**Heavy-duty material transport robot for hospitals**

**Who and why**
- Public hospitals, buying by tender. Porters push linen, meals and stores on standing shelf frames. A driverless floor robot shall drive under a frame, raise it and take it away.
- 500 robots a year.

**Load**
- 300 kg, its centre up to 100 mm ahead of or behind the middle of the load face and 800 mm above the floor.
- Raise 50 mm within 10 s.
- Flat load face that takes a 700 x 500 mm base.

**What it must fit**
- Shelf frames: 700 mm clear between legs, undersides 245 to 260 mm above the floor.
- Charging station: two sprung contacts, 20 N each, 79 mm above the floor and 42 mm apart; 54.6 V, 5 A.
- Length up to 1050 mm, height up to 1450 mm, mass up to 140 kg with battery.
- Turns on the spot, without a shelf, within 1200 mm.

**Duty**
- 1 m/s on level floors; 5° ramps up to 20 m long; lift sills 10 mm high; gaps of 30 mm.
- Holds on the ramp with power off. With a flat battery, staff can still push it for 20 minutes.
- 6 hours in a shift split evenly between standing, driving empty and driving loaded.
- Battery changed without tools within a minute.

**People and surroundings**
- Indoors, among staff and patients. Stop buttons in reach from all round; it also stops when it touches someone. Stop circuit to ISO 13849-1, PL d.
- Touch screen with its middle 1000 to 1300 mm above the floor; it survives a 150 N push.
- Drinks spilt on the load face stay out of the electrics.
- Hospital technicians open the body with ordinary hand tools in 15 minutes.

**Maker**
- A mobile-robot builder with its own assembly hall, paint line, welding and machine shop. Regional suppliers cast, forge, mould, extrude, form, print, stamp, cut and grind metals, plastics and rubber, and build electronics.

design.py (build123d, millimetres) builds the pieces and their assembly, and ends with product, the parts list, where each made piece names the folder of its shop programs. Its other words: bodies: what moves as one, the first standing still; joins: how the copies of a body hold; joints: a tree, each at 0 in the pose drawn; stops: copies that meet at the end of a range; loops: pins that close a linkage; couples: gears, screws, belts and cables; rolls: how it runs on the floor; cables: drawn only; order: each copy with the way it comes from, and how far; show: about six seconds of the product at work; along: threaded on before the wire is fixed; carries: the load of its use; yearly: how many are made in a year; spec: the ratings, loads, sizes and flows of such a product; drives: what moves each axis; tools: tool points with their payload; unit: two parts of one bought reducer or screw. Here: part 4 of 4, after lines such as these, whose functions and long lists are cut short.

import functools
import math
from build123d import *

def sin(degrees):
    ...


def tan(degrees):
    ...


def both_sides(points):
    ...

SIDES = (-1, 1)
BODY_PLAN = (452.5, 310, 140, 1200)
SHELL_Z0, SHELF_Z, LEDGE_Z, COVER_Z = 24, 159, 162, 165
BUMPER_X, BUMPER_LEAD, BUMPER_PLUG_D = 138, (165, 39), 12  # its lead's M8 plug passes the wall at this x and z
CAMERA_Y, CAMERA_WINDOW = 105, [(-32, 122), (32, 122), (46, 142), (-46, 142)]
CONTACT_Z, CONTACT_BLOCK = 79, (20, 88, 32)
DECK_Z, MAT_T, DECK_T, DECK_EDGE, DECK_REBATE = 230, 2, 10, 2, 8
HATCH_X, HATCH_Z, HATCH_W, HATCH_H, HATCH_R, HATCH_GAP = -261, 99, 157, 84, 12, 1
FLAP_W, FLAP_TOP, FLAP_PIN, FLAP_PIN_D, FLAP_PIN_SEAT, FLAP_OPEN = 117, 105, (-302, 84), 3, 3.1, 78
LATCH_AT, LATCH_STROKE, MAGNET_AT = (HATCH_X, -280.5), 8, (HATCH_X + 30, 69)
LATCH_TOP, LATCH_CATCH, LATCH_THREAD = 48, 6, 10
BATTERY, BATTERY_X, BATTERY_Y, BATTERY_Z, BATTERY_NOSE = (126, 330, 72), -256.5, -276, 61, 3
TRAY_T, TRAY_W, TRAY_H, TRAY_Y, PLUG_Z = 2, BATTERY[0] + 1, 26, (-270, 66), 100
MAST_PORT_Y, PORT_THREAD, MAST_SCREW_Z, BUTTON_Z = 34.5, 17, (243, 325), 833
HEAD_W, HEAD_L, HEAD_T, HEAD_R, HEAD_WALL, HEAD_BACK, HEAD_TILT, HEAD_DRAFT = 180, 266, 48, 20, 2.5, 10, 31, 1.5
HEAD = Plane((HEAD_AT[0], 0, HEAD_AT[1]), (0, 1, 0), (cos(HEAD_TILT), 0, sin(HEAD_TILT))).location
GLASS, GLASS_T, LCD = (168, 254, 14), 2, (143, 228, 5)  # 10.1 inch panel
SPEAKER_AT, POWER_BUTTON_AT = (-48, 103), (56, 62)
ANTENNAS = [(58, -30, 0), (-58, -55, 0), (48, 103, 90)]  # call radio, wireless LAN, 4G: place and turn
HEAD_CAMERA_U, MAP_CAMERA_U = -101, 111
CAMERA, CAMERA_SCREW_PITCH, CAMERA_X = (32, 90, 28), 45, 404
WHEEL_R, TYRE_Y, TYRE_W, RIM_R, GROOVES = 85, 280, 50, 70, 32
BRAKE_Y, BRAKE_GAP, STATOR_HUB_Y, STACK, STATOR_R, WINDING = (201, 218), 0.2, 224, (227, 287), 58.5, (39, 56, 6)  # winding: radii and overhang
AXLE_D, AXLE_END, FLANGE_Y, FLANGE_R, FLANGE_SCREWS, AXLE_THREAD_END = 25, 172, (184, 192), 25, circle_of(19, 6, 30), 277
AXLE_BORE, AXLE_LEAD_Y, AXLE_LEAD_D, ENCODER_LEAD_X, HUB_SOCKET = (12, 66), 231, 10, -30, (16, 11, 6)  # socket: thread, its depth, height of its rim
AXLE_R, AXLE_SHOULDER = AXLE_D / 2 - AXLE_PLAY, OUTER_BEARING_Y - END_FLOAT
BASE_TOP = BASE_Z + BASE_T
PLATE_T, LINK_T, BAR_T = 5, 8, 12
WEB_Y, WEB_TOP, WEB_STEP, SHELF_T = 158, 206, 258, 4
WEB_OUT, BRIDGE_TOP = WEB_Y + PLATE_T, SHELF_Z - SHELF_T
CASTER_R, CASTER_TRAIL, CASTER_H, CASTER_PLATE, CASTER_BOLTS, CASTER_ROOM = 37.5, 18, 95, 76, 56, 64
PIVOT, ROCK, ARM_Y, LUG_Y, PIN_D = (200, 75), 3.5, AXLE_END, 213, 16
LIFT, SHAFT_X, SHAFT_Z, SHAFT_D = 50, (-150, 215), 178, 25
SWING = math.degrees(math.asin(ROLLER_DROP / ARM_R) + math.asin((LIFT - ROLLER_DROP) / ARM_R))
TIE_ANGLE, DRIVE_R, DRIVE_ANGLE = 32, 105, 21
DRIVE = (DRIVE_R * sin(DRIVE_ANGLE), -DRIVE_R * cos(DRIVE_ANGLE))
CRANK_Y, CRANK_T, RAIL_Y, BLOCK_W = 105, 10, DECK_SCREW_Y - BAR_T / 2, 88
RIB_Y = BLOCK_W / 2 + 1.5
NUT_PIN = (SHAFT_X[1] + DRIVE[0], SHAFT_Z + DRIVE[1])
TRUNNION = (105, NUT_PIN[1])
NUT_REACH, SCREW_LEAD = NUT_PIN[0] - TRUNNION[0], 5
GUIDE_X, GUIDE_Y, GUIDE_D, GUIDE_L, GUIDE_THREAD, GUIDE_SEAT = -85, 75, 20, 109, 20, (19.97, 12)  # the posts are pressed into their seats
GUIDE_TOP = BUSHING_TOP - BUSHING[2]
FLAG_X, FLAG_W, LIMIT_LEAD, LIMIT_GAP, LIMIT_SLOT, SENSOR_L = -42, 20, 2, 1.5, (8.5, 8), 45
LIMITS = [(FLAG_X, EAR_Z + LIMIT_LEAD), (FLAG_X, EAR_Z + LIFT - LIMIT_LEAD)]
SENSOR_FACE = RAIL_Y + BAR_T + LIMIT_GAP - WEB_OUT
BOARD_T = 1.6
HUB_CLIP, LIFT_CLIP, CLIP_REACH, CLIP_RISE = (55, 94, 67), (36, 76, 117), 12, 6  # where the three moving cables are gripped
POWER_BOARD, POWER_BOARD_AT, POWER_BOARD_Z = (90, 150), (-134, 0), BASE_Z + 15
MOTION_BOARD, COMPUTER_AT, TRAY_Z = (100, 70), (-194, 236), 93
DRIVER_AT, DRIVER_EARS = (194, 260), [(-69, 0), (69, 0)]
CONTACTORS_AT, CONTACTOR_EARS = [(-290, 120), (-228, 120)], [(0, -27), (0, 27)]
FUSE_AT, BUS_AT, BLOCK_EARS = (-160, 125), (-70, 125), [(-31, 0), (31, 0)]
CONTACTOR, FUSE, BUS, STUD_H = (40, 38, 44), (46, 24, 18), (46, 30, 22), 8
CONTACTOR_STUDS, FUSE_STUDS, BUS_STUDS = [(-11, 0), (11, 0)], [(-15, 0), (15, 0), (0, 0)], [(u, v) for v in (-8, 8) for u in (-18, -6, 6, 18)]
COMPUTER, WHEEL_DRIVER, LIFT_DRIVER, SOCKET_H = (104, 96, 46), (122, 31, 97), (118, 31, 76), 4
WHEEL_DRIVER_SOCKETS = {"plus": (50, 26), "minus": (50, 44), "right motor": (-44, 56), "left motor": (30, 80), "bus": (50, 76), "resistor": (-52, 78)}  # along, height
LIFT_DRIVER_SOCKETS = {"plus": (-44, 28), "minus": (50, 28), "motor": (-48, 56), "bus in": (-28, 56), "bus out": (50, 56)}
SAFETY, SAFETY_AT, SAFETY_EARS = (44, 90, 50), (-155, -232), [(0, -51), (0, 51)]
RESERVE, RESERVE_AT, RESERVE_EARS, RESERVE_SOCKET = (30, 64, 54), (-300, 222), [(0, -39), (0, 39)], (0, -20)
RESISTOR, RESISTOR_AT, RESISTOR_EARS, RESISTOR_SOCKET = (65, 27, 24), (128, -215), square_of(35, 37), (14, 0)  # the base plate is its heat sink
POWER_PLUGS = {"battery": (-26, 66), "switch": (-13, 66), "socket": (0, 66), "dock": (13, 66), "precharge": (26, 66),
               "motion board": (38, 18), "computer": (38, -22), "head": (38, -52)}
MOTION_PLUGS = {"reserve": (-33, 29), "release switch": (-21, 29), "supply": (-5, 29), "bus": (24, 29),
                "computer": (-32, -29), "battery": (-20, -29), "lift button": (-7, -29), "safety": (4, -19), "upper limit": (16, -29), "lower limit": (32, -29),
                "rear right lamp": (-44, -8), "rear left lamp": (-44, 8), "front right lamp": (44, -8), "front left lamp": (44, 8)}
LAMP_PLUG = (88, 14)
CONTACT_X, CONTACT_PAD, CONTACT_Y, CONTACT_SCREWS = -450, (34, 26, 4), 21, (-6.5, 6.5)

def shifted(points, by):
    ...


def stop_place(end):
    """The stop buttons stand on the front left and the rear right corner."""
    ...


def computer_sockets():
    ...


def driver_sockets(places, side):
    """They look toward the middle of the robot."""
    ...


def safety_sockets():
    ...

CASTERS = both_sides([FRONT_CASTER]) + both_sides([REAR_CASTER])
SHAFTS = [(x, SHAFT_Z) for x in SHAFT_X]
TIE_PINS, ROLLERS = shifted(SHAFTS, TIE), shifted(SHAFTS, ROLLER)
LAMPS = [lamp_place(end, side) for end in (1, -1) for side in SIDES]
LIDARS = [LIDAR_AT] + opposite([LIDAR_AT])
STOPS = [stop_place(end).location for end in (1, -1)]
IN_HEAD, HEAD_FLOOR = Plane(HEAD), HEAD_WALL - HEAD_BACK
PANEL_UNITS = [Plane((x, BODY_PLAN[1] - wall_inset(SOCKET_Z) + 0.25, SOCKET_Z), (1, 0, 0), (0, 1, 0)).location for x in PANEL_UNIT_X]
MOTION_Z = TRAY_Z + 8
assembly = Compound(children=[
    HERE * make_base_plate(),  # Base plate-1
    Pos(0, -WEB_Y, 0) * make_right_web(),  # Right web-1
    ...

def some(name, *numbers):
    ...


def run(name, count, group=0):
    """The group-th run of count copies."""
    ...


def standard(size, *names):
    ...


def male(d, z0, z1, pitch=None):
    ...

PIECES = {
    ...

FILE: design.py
    "Cover screw": {"bought": "ISO7380 M4x10", "finish": "blackened steel"},
    "Panel screw": {"bought": "ISO7380 M4x10", "finish": "blackened steel"},
    **standard("ISO7380 M4x12", "Roof screw", "Hub screw", "Brake screw"),
    **standard("ISO7380 M4x16", "Contact block screw"),
    **standard("ISO7380 M5x10", "Shelf screw", "Hatch screw", "Shaft bush screw"),
    **standard("ISO7380 M5x12", "Head plate screw"),
    **standard("ISO7380 M6x20", "Bracket screw"),
    "Mast screw": {"bought": "ISO7380 M8x16", "finish": "blackened steel"},
    **standard("ISO7380 M8x16", "Guide bridge screw"),
    **standard("ISO10642 M4x16", "Latch screw", "Panel foot screw"),
    **standard("ISO10642 M4x30", "Contact screw"),
    **standard("ISO10642 M6x20", "Deck screw"),
    **standard("ISO10642 M8x25", "Guide post screw"),
    **standard("TAPPING 2.9x16", "Head screw"),
    **standard("TAPPING 2.9x9.5", "Collar screw", "Screen computer screw"),
    **standard("ISO4032 M4", "Contact nut"),
    **standard("ISO7089 M10", "Cam follower washer"),
    **standard("ISO4032 M10x1", "Cam follower nut"),
    **standard("ISO4035 M10", "Link pin nut"),
    **standard("ISO4035 M8x1", "Sensor nut"),
    **standard("DIN6799 12", "Pivot clip"),
    **standard("MAGNET 6x3", "Magnet"),
    **standard("STANDOFF M3x8", "Motion board standoff"),
    **standard("STANDOFF M3x15", "Power board standoff", "Lamp standoff"),
}

PIECES["Axle"]["threads"] = male(AXLE_D, AXLE_SHOULDER, AXLE_THREAD_END, 1.5)

BODIES = {"frame": ["Base plate-1"]}
JOINTS, STOP_PAIRS, DRIVES, LOOPS = [], [], [], []
JOINS = [[a, b, "weld"] for a, others in {  # MAG fillet welds, in a jig
    "Base plate-1": ["Right web-1", "Left web-1", "Front bridge-1", "Rear bridge-1", "Mast post-1", *run("Rib", 2), *run("Pivot lug", 2)],
    "Front bridge-1": ["Right web-1", "Left web-1", "Mast post-1"],
    "Rear bridge-1": ["Right web-1", "Left web-1", "Battery tray-1"],
    "Right web-1": ["Battery tray-1", "Battery keeper-1"],
    "Mast post-1": ["Mast nut bar-1"],
    "Head foot-1": run("Head cheek", 2),
    "Lever shaft-1": some("Bell crank", 1, 3),
    "Lever shaft-2": some("Bell crank", 2, 4) + run("Drive crank", 2)}.items() for b in others]
JOINS += [[a, b, "press"] for b, others in {
    "Base plate-1": run("Power board standoff", 6), "Electronics tray-1": run("Motion board standoff", 4), "Shelf-1": run("Lamp standoff", 4), "Shelf-2": run("Lamp standoff", 4, 1),
    "Rib-1": ["Link bush-1"], "Rib-2": ["Link bush-2"], "Drive crank-1": ["Link bush-3"], "Drive crank-2": ["Link bush-4"], "Tie rod-1": some("Link bush", 5, 6), "Tie rod-2": some("Link bush", 7, 8),
    "Cross bar-1": run("Guide post", 2), **{f"Shaft bush-{n}": [f"Shaft bearing outer ring-{n}"] for n in range(1, 5)},
    "Mast post-1": run("Grommet", 2), "Head foot-1": ["Grommet-3"], "Head back-1": ["Power button-1"],  # these push in and hold by moulded barbs
}.items() for a in others]
# Each end shell, its two side panels and its safety edge are bonded into one half of the skin, which slides off lengthwise for service.
SIDE_PANELS = ["Front left panel-1", "Front right panel-1", "Rear left panel-1", "Rear right panel-1"]
JOINS += [[a, b, "glue"] for b, others in {
    "Front shell-1": ["Front right lens-1", "Front left lens-1", "Front panel-1", "Safety edge-1", *SIDE_PANELS[:2]],
    "Rear shell-1": ["Rear right lens-1", "Rear left lens-1", "Safety edge-2", *SIDE_PANELS[2:]],
    **{panel: [f"Safety edge-{(n + 1) // 2}"] for n, panel in enumerate(SIDE_PANELS, 1)},
    "Front panel-1": run("Camera pane", 2), "Roof-1": ["Well dam-1"], "Deck-1": ["Deck mat-1"], "Hatch-1": ["Magnet-1", "Flap pin-1"], "Flap-1": ["Magnet-2"],
    "Head frame-1": ["Display-1", "Camera pane-3", "Mapping pane-1"], "Head back-1": ["Speaker-1", *run("Antenna", 3)]}.items() for a in others]


def hinge(name, on, moves, at, axis=(0, 1, 0), **more):
    JOINTS.append({"name": name, "type": "hinge", "on": on, "moves": moves, "at": list(at), "axis": list(axis), **more})


def slide(name, on, moves, at, axis, travel, **more):
    JOINTS.append({"name": name, "type": "slide", "on": on, "moves": moves, "at": list(at), "axis": list(axis), "range": travel, **more})


def stop(joint, at, *pair):
    STOP_PAIRS.append({"joint": joint, "at": at, "between": list(pair)})


def at_y(point, y=0):
    return [point[0], y, point[1]]


def own(n, *names):
    return [f"{name}-{n}" for name in names]


for n, (side, hand) in enumerate(zip(SIDES, ("right", "left")), 1):
    rocker, wheel = f"{hand} rocker", f"{hand} wheel"
    BODIES[rocker] = own(n, "Rocker arm", "Pivot boss", "Caster pad", "Caster plate", "Axle", "Key", "Brake body", "Encoder head", "Stator", "Outer bearing inner ring",
                         "Inner bearing inner ring", "Axle nut", "Hub socket") + some("Pivot bush", n, n + 2) \
        + run("Caster screw", 4, n - 1) + run("Flange screw", 6, n - 1) + run("Encoder screw", 2, n - 1)
    BODIES[wheel] = own(n, "Hub drum", "Hub cover", "Rotor", "Encoder ring", "Brake disc", "Outer bearing outer ring", "Inner bearing outer ring", "Hub seal", "Tyre", "Wheel cap") \
        + run("Hub screw", 6, n - 1) + run("Brake screw", 3, n - 1) + run("Cap screw", 6, n - 1)
    BODIES[f"{hand} tie rod"] = [f"Tie rod-{n}"] + run("Link bush", 2, n + 1)
    JOINS += [own(n, a, b) + [how] for a, b, how in [
        ("Pivot boss", "Rocker arm", "weld"), ("Caster pad", "Rocker arm", "weld"), ("Outer bearing outer ring", "Hub drum", "press"), ("Inner bearing outer ring", "Hub cover", "press"),
        ("Hub seal", "Hub cover", "press"), ("Rotor", "Hub drum", "glue"), ("Encoder ring", "Hub drum", "glue"), ("Tyre", "Hub drum", "glue")]]
    JOINS += [[bush, f"Pivot boss-{n}", "press"] for bush in some("Pivot bush", n, n + 2)]
    hinge(rocker, "frame", rocker, at_y(PIVOT, side * (WEB_OUT + LUG_Y) / 2), range=[-ROCK, ROCK], holds_by="load")  # the floor sets its angle
    stop(rocker, -ROCK, f"Rocker arm-{n}", f"Buffer-{2 * n - 1}")
    stop(rocker, ROCK, f"Rocker arm-{n}", f"Buffer-{2 * n}")
    hinge(wheel, rocker, wheel, (0, side * TYRE_Y, WHEEL_R))
    # Loaded, a wheel needs up to 3.5 N m on the level, 17 to 19 to climb 5 degrees and 25 to speed up there; parked there, its brake holds 1.4 times the pull.
    # A 10 mm step is taken rolling, at the least working speed of 0.2 m/s or more.
    DRIVES.append({"joint": wheel, "by": own(n, "Stator", "Rotor"), "rated": 18, "peak": 45, "speed": 675, "brake": True})

CASTER_NAMES = ("front right", "front left", "rear right", "rear left")
for n, (name, on, (x, y)) in enumerate(zip(CASTER_NAMES, ("right rocker", "left rocker", "frame", "frame"), CASTERS), 1):
    BODIES[f"{name} fork"], BODIES[f"{name} caster"] = [f"Caster fork-{n}"], [f"Caster wheels-{n}"]
    hinge(f"{name} swivel", on, f"{name} fork", (x, y, CASTER_H - 7), (0, 0, 1))
    hinge(f"{name} caster", f"{name} fork", f"{name} caster", (x - CASTER_TRAIL, y, CASTER_R))

BODIES.update({
    "deck": ["Deck-1", "Deck mat-1", "Skirt-1", *run("Deck screw", 6), *run("Blanking screw", 6), *run("Cross bar screw", 8),
             *(c for name in ("Lift rail", "Cross bar", "Guide post", "Stop sleeve", "Stop washer", "Stop screw", "Guide post screw") for c in run(name, 2))],
    "rear lever": ["Lever shaft-1", *some("Bell crank", 1, 3), *some("Cam follower", 1, 3), *some("Cam follower washer", 1, 3), *some("Cam follower nut", 1, 3),
                   *some("Link pin", 1, 3), *some("Link pin nut", 1, 3), *some("Shaft bearing inner ring", 1, 3)],
    "front lever": ["Lever shaft-2", *some("Bell crank", 2, 4), *some("Cam follower", 2, 4), *some("Cam follower washer", 2, 4), *some("Cam follower nut", 2, 4),
                    *some("Link pin", 2, 4), *some("Link pin nut", 2, 4), *some("Shaft bearing inner ring", 2, 4), *run("Drive crank", 2), *some("Link bush", 3, 4)],
    "actuator": ["Bearing block-1", "Bearing sleeve-1", "Lift gearmotor-1", *run("Motor screw", 4), *run("Screw bearing outer ring", 2), *some("Trunnion pin", 1, 2)],
    "ball screw": ["Ball screw-1", "Lift motor output-1", "Screw lock nut-1", *run("Screw bearing inner ring", 2)],
    "ball nut": ["Ball nut-1", "Nut carrier-1", *run("Ball nut screw", 4), *some("Trunnion pin", 3, 4)],
    "battery": ["Battery-1", "Hatch-1", "Flap pin-1", "Magnet-1", *run("Hatch screw", 2)],
    "flap": ["Flap-1", "Magnet-2"],
    "latch": ["Latch bolt-1"]})
slide("lift", "frame", "deck", (GUIDE_X, GUIDE_Y, GUIDE_TOP), (0, 0, 1), [0, LIFT])
stop("lift", 0, "Stop sleeve-1", "Linear bushing-1")
stop("lift", LIFT, "Stop washer-1", "Linear bushing-1")
hinge("rear lever", "frame", "rear lever", at_y(SHAFTS[0]))
hinge("front lever", "frame", "front lever", at_y(SHAFTS[1]))
hinge("actuator", "frame", "actuator", at_y(TRUNNION))
hinge("ball screw", "actuator", "ball screw", at_y(TRUNNION), (1, 0, 0))
NUT_TRAVEL = DRIVE[0] - DRIVE_R * sin(DRIVE_ANGLE - SWING)
slide("ball nut", "actuator", "ball nut", at_y(NUT_PIN), (-1, 0, 0), [0, round(NUT_TRAVEL, 1)])
for side, hand in zip(SIDES, ("right", "left")):
    hinge(f"{hand} tie rod", "front lever", f"{hand} tie rod", at_y(TIE_PINS[1], side * (RAIL_Y + 3)))
    LOOPS.append({"between": [f"{hand} tie rod", "rear lever"], "at": at_y(TIE_PINS[0], side * (RAIL_Y + 3)), "axis": [0, 1, 0]})
LOOPS += [{"between": ["deck", "front lever"], "type": "slot", "along": [1, 0, 0], "at": at_y(ROLLERS[1], RAIL_Y + BAR_T / 2), "axis": [0, 1, 0]},
          {"between": ["ball nut", "front lever"], "at": at_y(NUT_PIN, RIB_Y + LINK_T / 2), "axis": [0, 1, 0]}]
# 300 kg and the deck ask 2.2 kN of the nut, 0.11 N m of the motor's 0.48. The driver's current limit holds the deck to 5 kN, which the hard stops bear.
DRIVES.append({"joint": "lift", "by": ["Lift gearmotor-1", "Lift motor output-1"], "rated": 4500, "peak": 5000, "speed": 8, "brake": True})
slide("latch", "frame", "latch", (*LATCH_AT, LATCH_TOP), (0, 0, -1), [0, LATCH_STROKE], holds_by=["Latch body-1", "Latch bolt-1"])
stop("latch", 0, "Latch bolt-1", "Latch body-1")
stop("latch", LATCH_STROKE, "Latch bolt-1", "Latch body-1")
slide("battery", "frame", "battery", (BATTERY_X, 0, BATTERY_Z), (0, -1, 0), [0, 380], comes_out=True, after={"latch": LATCH_STROKE})
stop("battery", 0, "Battery-1", "Battery plug-1")
hinge("flap", "battery", "flap", (HATCH_X, *FLAP_PIN), (-1, 0, 0), range=[0, FLAP_OPEN], holds_by="hand")  # it falls back, and the magnets keep it shut
stop("flap", 0, "Magnet-2", "Magnet-1")
stop("flap", FLAP_OPEN, "Flap-1", "Hatch-1")

# ---- order of assembly
X, Y, Z = Vector(1, 0, 0), Vector(0, 1, 0), Vector(0, 0, 1)
FACE = IN_HEAD.z_dir


def put(names, way=None, travel=30, **more):
    step = {"put": [names] if isinstance(names, str) else names, **more}
    return {**step, "from": [round(v, 4) for v in way], "travel": travel} if way else step


def group(name, *steps):
    return {"group": name, "steps": list(steps)}


def each_side(name, count, travel, inward=False, first=0):
    """The right side's copies, then the left side's, each from outside or from inside."""
    return [put(run(name, count, first + k), Y * (-side if inward else side), travel) for k, side in enumerate(SIDES)]


def hub_motor(n, out):
    return [group(f"hub cover {n}", put(f"Hub cover-{n}"), put(own(n, "Inner bearing inner ring", "Inner bearing outer ring"), out), put(f"Hub seal-{n}", -out),
                  put(f"Brake disc-{n}", out), put(run("Brake screw", 3, n - 1), -out)),
            group(f"drum {n}", put(f"Hub drum-{n}"), put(own(n, "Outer bearing inner ring", "Outer bearing outer ring"), -out, 120), put(f"Encoder ring-{n}", -out, 110),
                  put(f"Rotor-{n}", -out, 100), put(f"Tyre-{n}", out, 60)),
            group(f"hub motor {n}", put(f"Axle-{n}"), put(f"@hub cover {n}", out, 130), put(f"Key-{n}", X, 10), put(f"Brake body-{n}", out, 120), put(f"Stator-{n}", out, 100),
                  put(f"Axle nut-{n}", out, 35), put(f"Encoder head-{n}", out), put(run("Encoder screw", 2, n - 1), out), put(f"Hub socket-{n}", -out),
                  put(f"@drum {n}", out, 130), put(run("Hub screw", 6, n - 1), -out))]


def caster(n):
    return [put(own(n, "Caster plate", "Caster fork", "Caster wheels"), -Z, 100), put(run("Caster screw", 4, n - 1), -Z, 100)]


def rocker_steps(n, out):
    return [*hub_motor(n, out),
            group(f"rocker {n}", put(f"Rocker arm-{n}"), put(f"Pivot boss-{n}", out, 40), put(f"Caster pad-{n}", -Z), put(f"Pivot bush-{n}", -out), put(f"Pivot bush-{n + 2}", out), *caster(n),
                  put(f"@hub motor {n}", out, 40), put(run("Flange screw", 6, n - 1), -out)),
            put(f"@rocker {n}", path=[[0, 0, 45], list(out * 25), [0, 0, 12], list(out * 175)]), put(f"Pivot pin-{n}", out, 80), put(f"Pivot clip-{n}", -X, 30)]


def shelf_steps(n):
    return [group(f"shelf {n}", put(f"Shelf-{n}"), put(run("Lamp standoff", 4, n - 1), Z), put(f"Lidar-{n}", Z), put(run("Lidar screw", 4, n - 1), -Z),
                  put(run("Lamp board", 2, n - 1), -Z), put(run("Lamp screw", 4, n - 1), -Z)),
            put(f"@shelf {n}", Z, 220), put(run("Shelf screw", 4, n - 1), Z)]


def shell_steps(n, end, name):
    out = stop_place(end).z_dir
    fittings = [put("Front panel-1", -X), put(run("Camera pane", 2), -X)] if end > 0 else [put(["Charge socket-1", "Main switch-1", "Release switch-1"], Y), put(run("Panel nut", 3), -Y)]
    return [group(f"{name} half", put(f"{name} shell-1"), put([f"{name} right lens-1", f"{name} left lens-1"], Z), put([f"{name} right panel-1", f"{name} left panel-1"], -X * end),
                  *fittings, put(f"Corner stop button-{n}", out, 40), put(f"Stop button nut-{n}", -out, 35), put(f"Safety edge-{n}", X * end, 340)),
            put(f"@{name} half", X * end, 450)]


ORDER = [
    put("Base plate-1"), put(["Front bridge-1", "Rear bridge-1"], Z), put("Mast post-1", Z, 140), put("Mast nut bar-1", Z, 130), put(run("Rib", 2) + run("Pivot lug", 2), Z, 140),
    put(["Right web-1", "Left web-1"], Z, 140), put("Battery tray-1", -Y, 380), put("Battery keeper-1", -Y, 170),
    put(run("Grommet", 2), -X, 20),
    put([f"{name} window trim-{n}" for name in ("Loom", "Axle", "Top", "Front") for n in (1, 2)] + ["Rear window trim-1"], in_place="wound"),  # strip, pressed on round each edge
    put(run("Power board standoff", 6), -Z), *caster(3), *caster(4), put(run("Buffer", 4), Z),
    put("Battery plug-1", path=[[0, -12, 0], [0, 0, 120]]), put(run("Plug screw", 2), Y), put(["Latch body-1", "Latch bolt-1"], -Y, 50), put(run("Latch screw", 2), -Z),
    put(run("Panel foot", 4), Z), put(run("Panel foot screw", 8), -Z),
    put(["Power board-1", "Main fuse-1", "Bus block-1", *run("Contactor", 2), "Safety controller-1", "Release battery-1"], Z, 190),
    put(run("Power board screw", 6) + run("Switchgear screw", 12), Z),

    group("actuator", put(["Ball screw-1", "Ball nut-1"]), put("Nut carrier-1", -X, 210), put(run("Ball nut screw", 4), X), put("Bearing block-1", -X, 70),
          *[put(own(n, "Screw bearing inner ring", "Screw bearing outer ring"), -X, 70) for n in (1, 2)], put("Screw lock nut-1", -X, 50), put("Bearing sleeve-1", -X, 50),
          put(["Lift gearmotor-1", "Lift motor output-1"], -X), put(run("Motor screw", 4), -X)),
    *each_side("Link bush", 1, 15, True), put("@actuator", Z, 170), *each_side("Trunnion pin", 1, 140),
    group("rear lever", put("Lever shaft-1"), put("Bell crank-1", -Y, 60), put("Bell crank-3", Y, 60)),
    group("front lever", put("Lever shaft-2"), *each_side("Drive crank", 1, 120), put("Bell crank-2", -Y, 60), put("Bell crank-4", Y, 60), *each_side("Link bush", 1, 15, True, 2)),
    *[group(f"tie rod {n}", put(f"Tie rod-{n}"), put(run("Link bush", 2, n + 1), -Y * side)) for n, side in enumerate(SIDES, 1)],
    group("levers", put("@tie rod 1"), put("@front lever", Y), put("@rear lever", Y), put("@tie rod 2", Y), *each_side("Link pin", 2, 30), *each_side("Link pin nut", 2, 20, True)),
    *[group(f"shaft bush {n}", put(f"Shaft bush-{n}"), put(own(n, "Shaft bearing inner ring", "Shaft bearing outer ring"), Y if n < 3 else -Y)) for n in range(1, 5)],
    put("@levers", Z, 160), *[put(f"@shaft bush {n}", -Y if n < 3 else Y) for n in range(1, 5)], *each_side("Shaft bush screw", 6, 20), *each_side("Trunnion pin", 1, 140, first=2),
    put("Guide bridge-1", Z, 80), *each_side("Guide bridge screw", 2, 20),
    *[step for n in (1, 2) for step in (group(f"sensor {n}", put(f"Limit sensor-{n}"), put(f"Sensor nut-{n}", Y, 15)), put(f"@sensor {n}", Y, 40), put(f"Sensor nut-{n + 2}", -Y, 32))],
    group("lift frame", put("Cross bar-1"), put(run("Guide post", 2), -Z), put(run("Guide post screw", 2), Z), put(run("Stop sleeve", 2), -Z, 100), put(run("Linear bushing", 2), -Z, 100),
          put(run("Stop washer", 2), -Z), put(run("Stop screw", 2), -Z), put("Lift rail-1", -Y), put("Cross bar-2", Y), put("Lift rail-2", Y), *each_side("Cross bar screw", 4, 30)),
    put("@lift frame", Z, 130), *each_side("Cam follower", 2, 80), *each_side("Cam follower washer", 2, 20, True), *each_side("Cam follower nut", 2, 20, True),
    put(run("Bushing screw", 8), Z, 50),

    *rocker_steps(1, -Y), *rocker_steps(2, Y), *each_side("Fender", 1, 70), put(run("Fender screw", 4), Z),
    *each_side("Wheel cap", 1, 20), *each_side("Cap screw", 6, 20),

    put([*run("Short clip post", 2), "Tall clip post-1"], Z), put(run("Cable clip", 3), Z), put(run("Clip screw", 3), Z),
    put("Braking resistor-1", Z, 190), put(run("Resistor screw", 4), Z),
    put(["Wheel driver-1", "Lift driver-1", "Computer-1"], Z, 190), put(run("Driver screw", 4), Z), put(run("Tray spacer", 4), Z),
    group("tray", put("Electronics tray-1"), put(run("Motion board standoff", 4), -Z), put("Motion board-1", Z), put(run("Motion board screw", 4), Z)),
    put("@tray", Z, 130), put(run("Tray screw", 4), Z),
    group("contacts", put("Contact block-1"), put(run("Contact sleeve", 4), -X), put(run("Charging contact", 2), -X), put(run("Contact screw", 4), -X, 40), put(run("Contact nut", 4), X)),
    put("@contacts", -X, 40), put(run("Contact block screw", 2), Z), put(run("Stereo camera", 2), X, 60), put(run("Camera screw", 4), Z),
    put(run("Shelf spacer", 8), Z), *shelf_steps(1), *shelf_steps(2), put(run("Roof spacer", 10), Z),

    # The looms are plugged to both halves, safety edges included, while the top is open.
    *shell_steps(1, 1, "Front"), *shell_steps(2, -1, "Rear"), *each_side("Panel screw", 4, 20),
    put("Top cover-1", Z, 200), put(run("Cover screw", 16), Z),
    group("roof", put("Roof-1"), put("Mast collar-1", Z), put(run("Collar screw", 2), -Z), put("Well dam-1", Z)), put("@roof", Z, 150), put(run("Roof screw", 10), Z),
    put("Skirt-1", Z, 70), put("Deck-1", Z), put(run("Deck screw", 6) + run("Blanking screw", 6), Z), put("Deck mat-1", Z),

    put("Mast-1", Z, 200), put(run("Mast screw", 2), -X), put("Mast stop button-1", X), put("Lift button-1", -X),
    group("head bracket", put("Head foot-1"), put(run("Head cheek", 2), Z), put("Grommet-3", -Z)), put("@head bracket", Z), put(run("Bracket screw", 2), Z, 100), put("Neck-1", Z, 100),
    group("head back", put("Head back-1"), put(["Stereo camera-3", "Mapping camera-1", "Screen computer-1", "Speaker-1", *run("Antenna", 3)], FACE, 40), put(run("Head camera screw", 4), -FACE),
          put(run("Screen computer screw", 4), FACE), put("Power button-1", -FACE)),
    put("@head back", FACE), put(run("Head spacer", 4), FACE, 50), put("Head plate-1", FACE), put(run("Head plate screw", 4), FACE),
    group("screen", put("Head frame-1"), put("Display-1", FACE), put("Camera pane-3", IN_HEAD.y_dir, 10), put("Mapping pane-1", -IN_HEAD.y_dir, 10)),
    put("@screen", FACE, 50), put(run("Head screw", 4), -FACE, 50),

    group("flap", put("Flap-1"), put("Magnet-2", Y)),
    group("drawer", put("Hatch-1"), put("Magnet-1", Y), put("Battery-1", Y), put(run("Hatch screw", 2), -Y, 40), put("@flap", -Y), put("Flap pin-1", X, 140)),
    put("@drawer", -Y, 380, aside={"Latch bolt-1": [0, 0, -LATCH_STROKE]}),  # the pack itself presses the bolt down by its ramp
]


# ================================================================ cables
RED, BLUE, GREY, JACKET, ORANGE, YELLOW = "#c0281e rubber", "#1d3f8f rubber", "#8a8d92 rubber", "black rubber", "#e8761c rubber", "#e0c020 rubber"
BEND, WIDEST_BEND = 4, 28  # bend radius in cable diameters; the thick motor cables bend on a little over three


def cable(d, finish, *points, body="frame", then=()):
    """Straight runs between points, with a bend at each corner; then: the free loop to a moving body."""
    points = [Vector(p) for p in points]
    ways = [(b - a).normalized() for a, b in zip(points, points[1:])]
    through = [(points[0], ways[0])]
    for corner, before, after in zip(points[1:], ways, ways[1:]):
        reach = min(BEND * d, WIDEST_BEND) * tan(before.get_angle(after) / 2)
        if (corner - before * reach - through[-1][0]).length > 1:
            through.append((corner - before * reach, before))
        through.append((corner + after * reach, after))
    if (points[-1] - through[-1][0]).length > 1:
        through.append((points[-1], ways[-1]))
    return {"d": d, "finish": finish, "through": [[body, [round(v, 2) for v in p], [round(v, 3) for v in way]] for p, way in through] + list(then)}


def on_top(origin, places, z):
    return [(origin[0] + u, origin[1] + v, z) for u, v in places]


def on_board(origin, plugs, z):
    return dict(zip(plugs, on_top(origin, plugs.values(), z + BOARD_T)))


def on_case(origin, sockets):
    return {name: Vector(*origin, BASE_TOP) + plane.origin + plane.z_dir * SOCKET_H for name, plane in sockets.items()}


def point(place, *local):
    return (place * Pos(*local)).position


def in_head(*points):
    return [point(HEAD, *p) for p in points]


def rocker_of(side):
    return f"{'right' if side < 0 else 'left'} rocker"


def into_axle(side):
    """The loop that follows the rocker, and ends at the socket in the axle."""
    return [[rocker_of(side), [0, side * y, WHEEL_R], [0, side, 0]] for y in (WEB_Y - 4, AXLE_END - HUB_SOCKET[2] + 1)]


def hub_leads(side):
    """From the socket's back through the axle's side hole: three phase cores of 1.5 mm2, then the leads of brake and encoder."""
    y, step = AXLE_LEAD_Y, 2.6
    leads = [(2.4, 0, k * step, (0, y), (3 - WINDING[0], y)) for k in (-1, 0, 1)]
    leads += [(2, -step, 0, (-step, y - step), (-26, y - step), (-26, BRAKE_Y[1])), (2, step, 0, (step, y + step), (ENCODER_LEAD_X, y + step), (ENCODER_LEAD_X, STACK[1]))]
    return [cable(d, JACKET, *[(u, side * v, WHEEL_R + dz) for u, v in ((x, AXLE_END + HUB_SOCKET[1] - 1), *way)], body=rocker_of(side)) for d, x, dz, *way in leads]


def to_antenna(start, end):
    return cable(1.5, JACKET, *in_head((*start, CHIP_TOP), (*start, 14), (*end, 14), (*end, HEAD_FLOOR + 1)))


BUTTON_LEAD_Z, CHIP_TOP = BUTTON_Z - 7, 2 + BOARD_T
AT_PLUG, AT_PACK_DATA = on_top((BATTERY_X, TRAY_Y[1] + 8), [(-10, 0), (10, 0)], PLUG_Z), (BATTERY_X, TRAY_Y[1], PLUG_Z + 6)
AT_FUSE, AT_BUS = on_top(FUSE_AT, FUSE_STUDS, BASE_TOP + FUSE[2] + STUD_H), on_top(BUS_AT, BUS_STUDS, BASE_TOP + BUS[2] + STUD_H)
AT_CONTACTOR = [p for at in CONTACTORS_AT for p in on_top(at, CONTACTOR_STUDS, BASE_TOP + CONTACTOR[2] + STUD_H)]
AT_COIL = [(x + 12, y - CONTACTOR[1] / 2, BASE_TOP + 16) for x, y in CONTACTORS_AT]
AT_POWER, AT_MOTION = on_board(POWER_BOARD_AT, POWER_PLUGS, POWER_BOARD_Z), on_board(COMPUTER_AT, MOTION_PLUGS, MOTION_Z)
AT_COMPUTER, AT_SAFETY = on_case(COMPUTER_AT, computer_sockets()), on_case(SAFETY_AT, safety_sockets())
AT_RESERVE = (*shifted([RESERVE_SOCKET], RESERVE_AT)[0], BASE_TOP + RESERVE[2] + SOCKET_H)
AT_RESISTOR = (*shifted([RESISTOR_SOCKET], RESISTOR_AT)[0], BASE_TOP + RESISTOR[2] + SOCKET_H)
AT_WHEEL_DRIVER, AT_LIFT_DRIVER = on_case((DRIVER_AT[0], -DRIVER_AT[1]), driver_sockets(WHEEL_DRIVER_SOCKETS, -1)), on_case(DRIVER_AT, driver_sockets(LIFT_DRIVER_SOCKETS, 1))
AT_LAMP, AT_STOP = [point(lamp, *LAMP_PLUG, BOARD_T + 2) for lamp in LAMPS], [point(stop, 0, 0, -32) for stop in STOPS]
AT_PANEL, AT_LIMIT = [point(place, 0, 0, -22) for place in PANEL_UNITS], [(x - 4, WEB_OUT + SENSOR_FACE + SENSOR_L - 3, z) for x, z in LIMITS]
AT_LIDAR, AT_CAMERA = on_top((0, 0), LIDARS, SHELF_Z), on_top((0, 0), both_sides([(CAMERA_X - 6, CAMERA_Y)]), BRIDGE_TOP - PLATE_T - CAMERA[2] / 2)
AT_EDGE = [(s * BUMPER_LEAD[0], s * (BODY_PLAN[1] + 3), BUMPER_LEAD[1]) for s in (1, -1)]
AT_CONTACT = [(CONTACT_X - CONTACT_PAD[2] + 30, s * CONTACT_Y, CONTACT_Z + CONTACT_SCREWS[0]) for s in SIDES]
AT_HUB_CLIP = on_top((0, 0), both_sides([HUB_CLIP[:2]]), HUB_CLIP[2])
INTO_LIFT_MOTOR = [["actuator", [TRUNNION[0] - 122, y, TRUNNION[1] + 34], [0, -1, 0]] for y in (20, 9)]

# Rails
#   48 V battery (54.6 V charged), 40 A main fuse -> two contactors in series -> bus block -> wheel driver (30 A fuse; 2 x 10 A, 20 A peak) and lift driver (10 A fuse).
#   48 V from the main fuse's 10 A branch -> power board -> main switch -> three converters, and by a relay the precharge resistor, whose lead has a 1 A fuse at the bus block.
#   Dock and socket charge through the same branch, 5 A; the pack's own switch ends the charge, and its CAN port tells the motion board charge, current and temperature.
#   Braking charges the pack. While that switch is open, the wheel driver's chopper holds the bus at 57 V, and the braking resistor takes up to 480 W for the seconds of a stop.
#   24 V 3 A: safety controller, contactor coils, motion board, lamps, sensors, the release battery's charger, and over the CAN cable the drivers' logic and the three brakes.
#   24 V 3 A: computer, which feeds both lidars and, by USB, the two chassis cameras.  12 V 3 A: screen computer, which feeds all else in the head, and has the three radios.
#   Standing, the robot takes about 70 W. Driving, with the brakes held open at half voltage, it takes 105 W empty and 175 W loaded.
#   A shift spent in these three alike averages 120 W, which gives the 6 hours; loaded and without a pause the pack lasts 4.
# Loads and inputs
#   Hub motors, their brakes and encoders: the wheel driver's two channels, one hybrid cable each, plugged into the socket in the axle.
#   Lift motor, its brake and encoder: the lift driver, one hybrid cable.  Limit sensors, lift button, lamps, dock voltage: motion board.
#   Safety controller: the three stop buttons on two channels each, and both edges with their 8k2 end resistors, so that a cut or unplugged lead stops the robot.
#   Two of its outputs feed the contactors, whose mirror contacts it checks before each start, and two the torque-off inputs of both drivers, which then drop the brakes.
#   The first torque-off channel also holds the precharge relay, a second ahead of the contactors. A stop opens all, and is latched until it is reset at the screen.
#   While one edge stays pressed, the reset frees a creep away from it. The charge socket's pilot takes the enable away, so the robot cannot drive off with its cord.
#   Release switch: it feeds both wheel brakes from the release battery, also with the main pack flat or out, and the safety controller then keeps the drives off.
#   There is no fan.
# Between trims and clips the looms are tied to adhesive mounts every 100; ties and plug shells are left undrawn
CABLES = [
    # 48 V
    cable(4.5, RED, AT_CONTACTOR[1], (-279, 120, 101), (-239, 120, 101), AT_CONTACTOR[2]),
    cable(3, RED, AT_FUSE[2], (-160, 125, 88), (-136, 125, 88), (-136, 66, 88), (-162, 66, 88), Vector(AT_POWER["battery"]) - (2, 0, 0)),
    cable(4.5, RED, AT_PLUG[1], (-246, 92, 100), (-206, 104, 100), (-175, 125, 83), AT_FUSE[0]),
    cable(4.5, RED, AT_FUSE[1], (-145, 125, 79), (-184, 146, 79), (-212, 146, 103), (-270, 146, 107), (-301, 120, 107), AT_CONTACTOR[0]),
    cable(4.5, RED, AT_CONTACTOR[3], (-217, 120, 116), (-217, 76, 116), (-217, 76, 80), (-88, 76, 80), (-88, 117, 80), AT_BUS[0]),
    cable(4.5, BLUE, AT_PLUG[0], (-266, 92, 100), (-266, 92, 44), (-266, 133, 44), (-266, 133, 84), (-88, 133, 84), AT_BUS[4]),
    cable(4.5, RED, AT_BUS[3], (-52, 117, 88), (312, 117, 88), (312, 117, 144), (312, -204, 144), (244, -204, 144), (244, -204, 57), AT_WHEEL_DRIVER["plus"]),
    cable(4.5, BLUE, AT_BUS[7], (-52, 133, 116), (64, 133, 116), (64, 133, 75), (64, 92, 75), (300, 92, 75), (300, -208, 75), (244, -208, 75), AT_WHEEL_DRIVER["minus"]),
    cable(3.5, RED, AT_BUS[2], (-64, 117, 88), (-64, 152, 88), (-64, 152, 120), (84, 152, 120), (84, 152, 148), (84, 192, 148), (150, 192, 148), (150, 192, 59), AT_LIFT_DRIVER["plus"]),
    cable(3.5, BLUE, AT_BUS[6], (-64, 133, 80), (-64, 172, 80), (-64, 172, 132), (208, 172, 132), (208, 212, 132), (244, 212, 132), (244, 212, 59), AT_LIFT_DRIVER["minus"]),
    cable(3, BLUE, AT_BUS[5], (-76, 133, 80), (-76, 66, 80), (-158, 66, 80), Vector(AT_POWER["battery"]) + (2, 0, 0)),
    cable(2.5, RED, AT_POWER["precharge"], (-108, 66, 76), (-108, 117, 76), (-76, 117, 76), AT_BUS[1]),
    cable(3, RED, AT_CONTACT[0], (-412, -21, 72), (-412, -21, 40), (-184, -21, 40), (-184, -21, 68), (-184, 36, 68), (-123, 36, 68), (-123, 66, 68), Vector(AT_POWER["dock"]) - (2, 0, 0)),
    cable(3, BLUE, AT_CONTACT[1], (-412, 21, 72), (-412, 21, 36), (-184, 21, 36), (-184, 21, 64), (-119, 21, 64), (-119, 66, 64), Vector(AT_POWER["dock"]) + (2, 0, 0)),
    cable(4, JACKET, AT_PANEL[0], (-200, 172, 128), (-200, 172, 68), (-100, 172, 68), (-100, 100, 68), (-134, 100, 68), (-134, 66, 68), AT_POWER["socket"]),
    cable(4, JACKET, AT_PANEL[1], (-150, 184, 128), (-150, 184, 56), (-108, 184, 56), (-108, 116, 56), (-147, 116, 56), (-147, 66, 56), AT_POWER["switch"]),
    cable(5, JACKET, AT_WHEEL_DRIVER["resistor"], (*AT_RESISTOR[:2], AT_WHEEL_DRIVER["resistor"].Z), AT_RESISTOR),
    # motors
    cable(9, ORANGE, AT_WHEEL_DRIVER["right motor"], (150, -212, 87), (150, -212, 144), (84, -212, 144), (84, -94, 144), (84, -94, 67), AT_HUB_CLIP[0], then=into_axle(-1)),
    cable(9, ORANGE, AT_WHEEL_DRIVER["left motor"], (224, -212, 111), (340, -212, 140), (340, 94, 140), (340, 94, 67), AT_HUB_CLIP[1], then=into_axle(1)),
    cable(8, ORANGE, AT_LIFT_DRIVER["motor"], (146, 212, 87), (146, 212, 146), (76, 212, 146), (76, 116, 146), (76, 76, 117), LIFT_CLIP, then=INTO_LIFT_MOTOR),
    *hub_leads(-1), *hub_leads(1),
    # 24 V and 12 V
    cable(4, JACKET, AT_POWER["computer"], (-96, -22, 58), (-152, -22, 58), (-152, 152, 58), (-268, 152, 58), (-268, 216, 58), AT_COMPUTER["supply"]),
    cable(4, JACKET, AT_POWER["motion board"], (-96, 18, 72), (-96, 168, 72), (-96, 168, 119), (-156, 168, 119), (-156, 233, 119), (-199, 233, 119), (-199, 265, 119), AT_MOTION["supply"]),
    cable(3, JACKET, AT_RESERVE, (-300, 202, 124), (-300, 265, 124), (-227, 265, 124), AT_MOTION["reserve"]),
    cable(3, JACKET, AT_PANEL[2], (-116, 265, 128), (-116, 265, 152), (-215, 265, 152), AT_MOTION["release switch"]),
    cable(3, GREY, AT_PACK_DATA, (BATTERY_X, 84, 106), (BATTERY_X, 84, 68), (BATTERY_X, 168, 68), (-214, 168, 68), (-214, 168, 124), (-214, 207, 124), AT_MOTION["battery"]),
    cable(5, GREY, AT_MOTION["bus"], (-170, 265, 136), (-170, 176, 136), (124, 176, 136), (124, 220, 136), (166, 220, 136), (166, 220, 87), AT_LIFT_DRIVER["bus in"]),
    cable(5, GREY, AT_LIFT_DRIVER["bus out"], (244, 220, 87), (244, 220, 144), (244, 172, 144), (304, 172, 144), (304, -164, 144), (304, -164, 84), (304, -220, 84), (304, -220, 152),
          (244, -220, 152), (244, -220, 107), AT_WHEEL_DRIVER["bus"]),
    cable(3, GREY, AT_COMPUTER["motion board"], (-268, 256, 61), (-268, 256, 124), (-268, 207, 124), (-226, 207, 124), AT_MOTION["computer"]),
    # stop circuit
    cable(5, YELLOW, AT_SAFETY["motion board"], (-165, -198, 124), (-120, -198, 124), (-120, -198, 72), (-120, 72, 72), (-252, 72, 72), (-252, 172, 72), (-252, 172, 132), (-190, 172, 132),
          (-190, 217, 132), AT_MOTION["safety"]),
    cable(3, YELLOW, AT_SAFETY["contactor 1"], (-165, -244, 124), (-116, -244, 124), (-116, -244, 68), (-116, 88, 68), (-116, 88, 108), (-278, 88, 108), (-278, 88, 47), AT_COIL[0]),
    cable(3, YELLOW, AT_SAFETY["contactor 2"], (-165, -220, 108), (-112, -220, 108), (-112, -220, 72), (-112, 88, 72), (-112, 88, 47), (-216, 88, 47), AT_COIL[1]),
    cable(3, YELLOW, AT_SAFETY["front stop"], (-145, -220, 100), (-120, -220, 100), (-120, -220, 64), (-120, -108, 64), (324, -108, 64), (324, -108, 140), (324, 232, 140), (324, 232, 92),
          point(STOPS[0], 0, 0, -38), AT_STOP[0]),
    cable(3, YELLOW, AT_SAFETY["rear stop"], (-165, -266, 152), (-165, -232, 152), (-328, -232, 152), (-328, -232, 92), point(STOPS[1], 0, 0, -38), AT_STOP[1]),
    cable(3, YELLOW, AT_SAFETY["mast stop"], (-145, -198, 100), (-145, -168, 100), (-145, -168, 136), (332, -168, 136), (332, 0, 136), (332, 0, 100), (411, 0, 100), (411, 0, BUTTON_LEAD_Z)),
    cable(3, YELLOW, AT_SAFETY["front edge"], (-145, -244, 104), (-120, -244, 104), (-120, -204, 104), (-120, -204, 152), (-120, -168, 152), (80, -168, 152), (80, 184, 152), (165, 184, 152),
          (165, 280, 152), (165, 280, 39), AT_EDGE[0]),

    cable(3, YELLOW, AT_SAFETY["rear edge"], (-145, -266, 100), (-120, -266, 100), (-120, -266, 39), (-120, -290, 39), (-165, -290, 39), AT_EDGE[1]),
    # sensors and lamps
    cable(3, GREY, AT_MOTION["lower limit"], (-162, 207, 145), (-162, 180, 145), (-86, 180, 145), (-66, 172.5, 145), AT_LIMIT[0]),
    cable(3, GREY, AT_MOTION["upper limit"], (-178, 207, 150), (-178, 175, 150), (-90, 175, 150), (-80, 172.5, 191), AT_LIMIT[1]),
    cable(4, GREY, AT_COMPUTER["left camera"], (-120, 236, 61), (-120, 236, 104), (-120, 180, 104), (-120, 180, 68), (-80, 180, 68), (-80, 144, 68), (280, 144, 68), (280, 105, 68),
          (340, 105, 68), (340, 105, 136), AT_CAMERA[1]),
    cable(4, GREY, AT_COMPUTER["right camera"], (-120, 256, 61), (-120, 256, 116), (-120, 176, 116), (-72, 176, 116), (-72, 176, 84), (-72, 112, 84), (348, 112, 84), (348, 80, 84),
          (348, 80, 136), (348, -105, 136), AT_CAMERA[0]),
    cable(4, GREY, AT_COMPUTER["front lidar"], (-120, 256, 43), (-120, 168, 43), (-52, 168, 43), (-52, 168, 128), (304, 168, 128), (304, -100, 128), (392, -100, 128), (392, -222, 128),
          (333, -222, 128), AT_LIDAR[0]),
    cable(4, GREY, AT_COMPUTER["rear lidar"], (-280, 236, 43), (-280, 188, 43), (-280, 188, 112), (-280, 222, 112), (-333, 222, 112), AT_LIDAR[1]),
    cable(3, JACKET, AT_MOTION["front right lamp"], (-150, 228, 124), (-112, 228, 124), (-112, 168, 124), (-112, 168, 180), (76, 168, 180), (76, 108, 180), (76, 108, 148), (76, -228, 148),
          (320, -228, 148), (320, -172, 148), (360, -172, 146), point(LAMPS[0], 78, LAMP_PLUG[1], BOARD_T + 2), AT_LAMP[0]),
    cable(3, JACKET, AT_MOTION["front left lamp"], (-150, 244, 152), (-150, 196, 152), (-80, 196, 152), (-80, 172, 152), (-80, 172, 176), (236, 172, 176), (236, 172, 144), (236, 220, 144),
          (338, 220, 146), point(LAMPS[1], 78, LAMP_PLUG[1], BOARD_T + 2), AT_LAMP[1]),
    cable(3, JACKET, AT_MOTION["rear right lamp"], (-238, 228, 116), (-336, 228, 116), (-336, 228, 88), (-336, -176, 88), (-336, -176, 146), (-308, -176, 146), (-308, -239, 146),
          point(LAMPS[2], 78, LAMP_PLUG[1], BOARD_T + 2), AT_LAMP[2]),
    cable(3, JACKET, AT_MOTION["rear left lamp"], (-238, 244, 146), (-238, 204, 146), (-360, 204, 146), point(LAMPS[3], 78, LAMP_PLUG[1], BOARD_T + 2), AT_LAMP[3]),
    # mast and head
    cable(6, GREY, AT_COMPUTER["head"], (-100, 216, 58), (-100, 152, 62), (284, 152, 62), (284, 102, 62), (356, 102, 62), (356, 5, 62), (404, 5, 62), (404, 5, 380), (400, 14, 480),
          (400, 14, 900), (396, 5, 1000), (396, 5, 1128.6), point(HEAD, 5, -14, 7)),
    cable(4, JACKET, AT_POWER["head"], (-96, -52, 62), (-96, -104, 62), (304, -104, 62), (304, -5, 62), (404, -5, 62), (404, -5, 380), (400, -14, 480), (400, -14, 900), (396, -5, 1000),
          (396, -5, 1128.6), point(HEAD, -5, -14, 7)),
    cable(3, GREY, AT_MOTION["lift button"], (-201, 207, 116), (-201, 180, 116), (-201, 180, 48), (-112, 180, 48), (-112, 152, 48), (284, 152, 48), (284, 152, 105), (284, 88, 105),
          (320, 88, 105), (320, -4, 105), (395, -4, 105), (395, -4, 130), (395, 0, 180), (395, 0, 400), (388, 0, 500), (388, 0, BUTTON_LEAD_Z)),
    cable(3, GREY, *in_head((-15, 66, CHIP_TOP), (-15, 66, HEAD_T - GLASS_T - LCD[2]))),
    cable(3, GREY, *in_head((-30, -14, 7), (-30, HEAD_CAMERA_U + 6, 7))),
    cable(3, GREY, *in_head((0, 72, CHIP_TOP), (0, 72, 16), (0, MAP_CAMERA_U - 8, 16))),
    cable(2, JACKET, *in_head((SPEAKER_AT[0], 66, CHIP_TOP), (SPEAKER_AT[0], 66, 18), (*SPEAKER_AT, 18), (*SPEAKER_AT, HEAD_FLOOR + 14))),
    cable(2, JACKET, *in_head((22, POWER_BUTTON_AT[1], CHIP_TOP), (22, POWER_BUTTON_AT[1], 16), (*POWER_BUTTON_AT, 16), (*POWER_BUTTON_AT, 14 - HEAD_BACK))),
    to_antenna((22, 0), (ANTENNAS[0][0], 0)), to_antenna((-48, 4), (ANTENNAS[1][0], -40)), to_antenna((14, 72), (30, ANTENNAS[2][1])),
]

product = {
    "name": "KEENON S300 heavy-duty shelf carrier robot",
    "yearly": 500,
    "pieces": PIECES,
    "bodies": BODIES,
    "joins": JOINS,
    "joints": JOINTS,
    "stops": STOP_PAIRS,
    "loops": LOOPS,
    "couples": [{"follows": "ball screw", "drive": "ball nut", "ratio": 360 / SCREW_LEAD, "between": ["Ball screw-1", "Ball nut-1"], "unit": True}],
    "drives": DRIVES,
    "tools": [{"on": "Deck mat-1", "at": [-35, 0, DECK_Z], "payload_kg": 300}],
    "carries": [{"on": ["Deck mat-1"], "newtons": 2943}],
    "rolls": {"along": [1, 0, 0], "wheels": [["right wheel", "Tyre-1"], ["left wheel", "Tyre-2"]] + [[f"{name} caster", f"Caster wheels-{n}"] for n, name in enumerate(CASTER_NAMES, 1)]},
    "cables": CABLES,
    "order": ORDER,
    "show": [{"light": True, "seconds": 0.5}, {"move": {"roll": -400}, "seconds": 1.5}, {"move": {"lift": LIFT}, "seconds": 1.5}, {"move": {"roll": 400}, "seconds": 2}, {"move": {"lift": 0}, "seconds": 1.5}],
    # 925 is over the bumpers; the head's chin stands 24 ahead of them.
    "spec": {"size": [925, 640, 1282], "grams": 115000, "volts": 48, "watts": 120, "run_hours": 6},
}
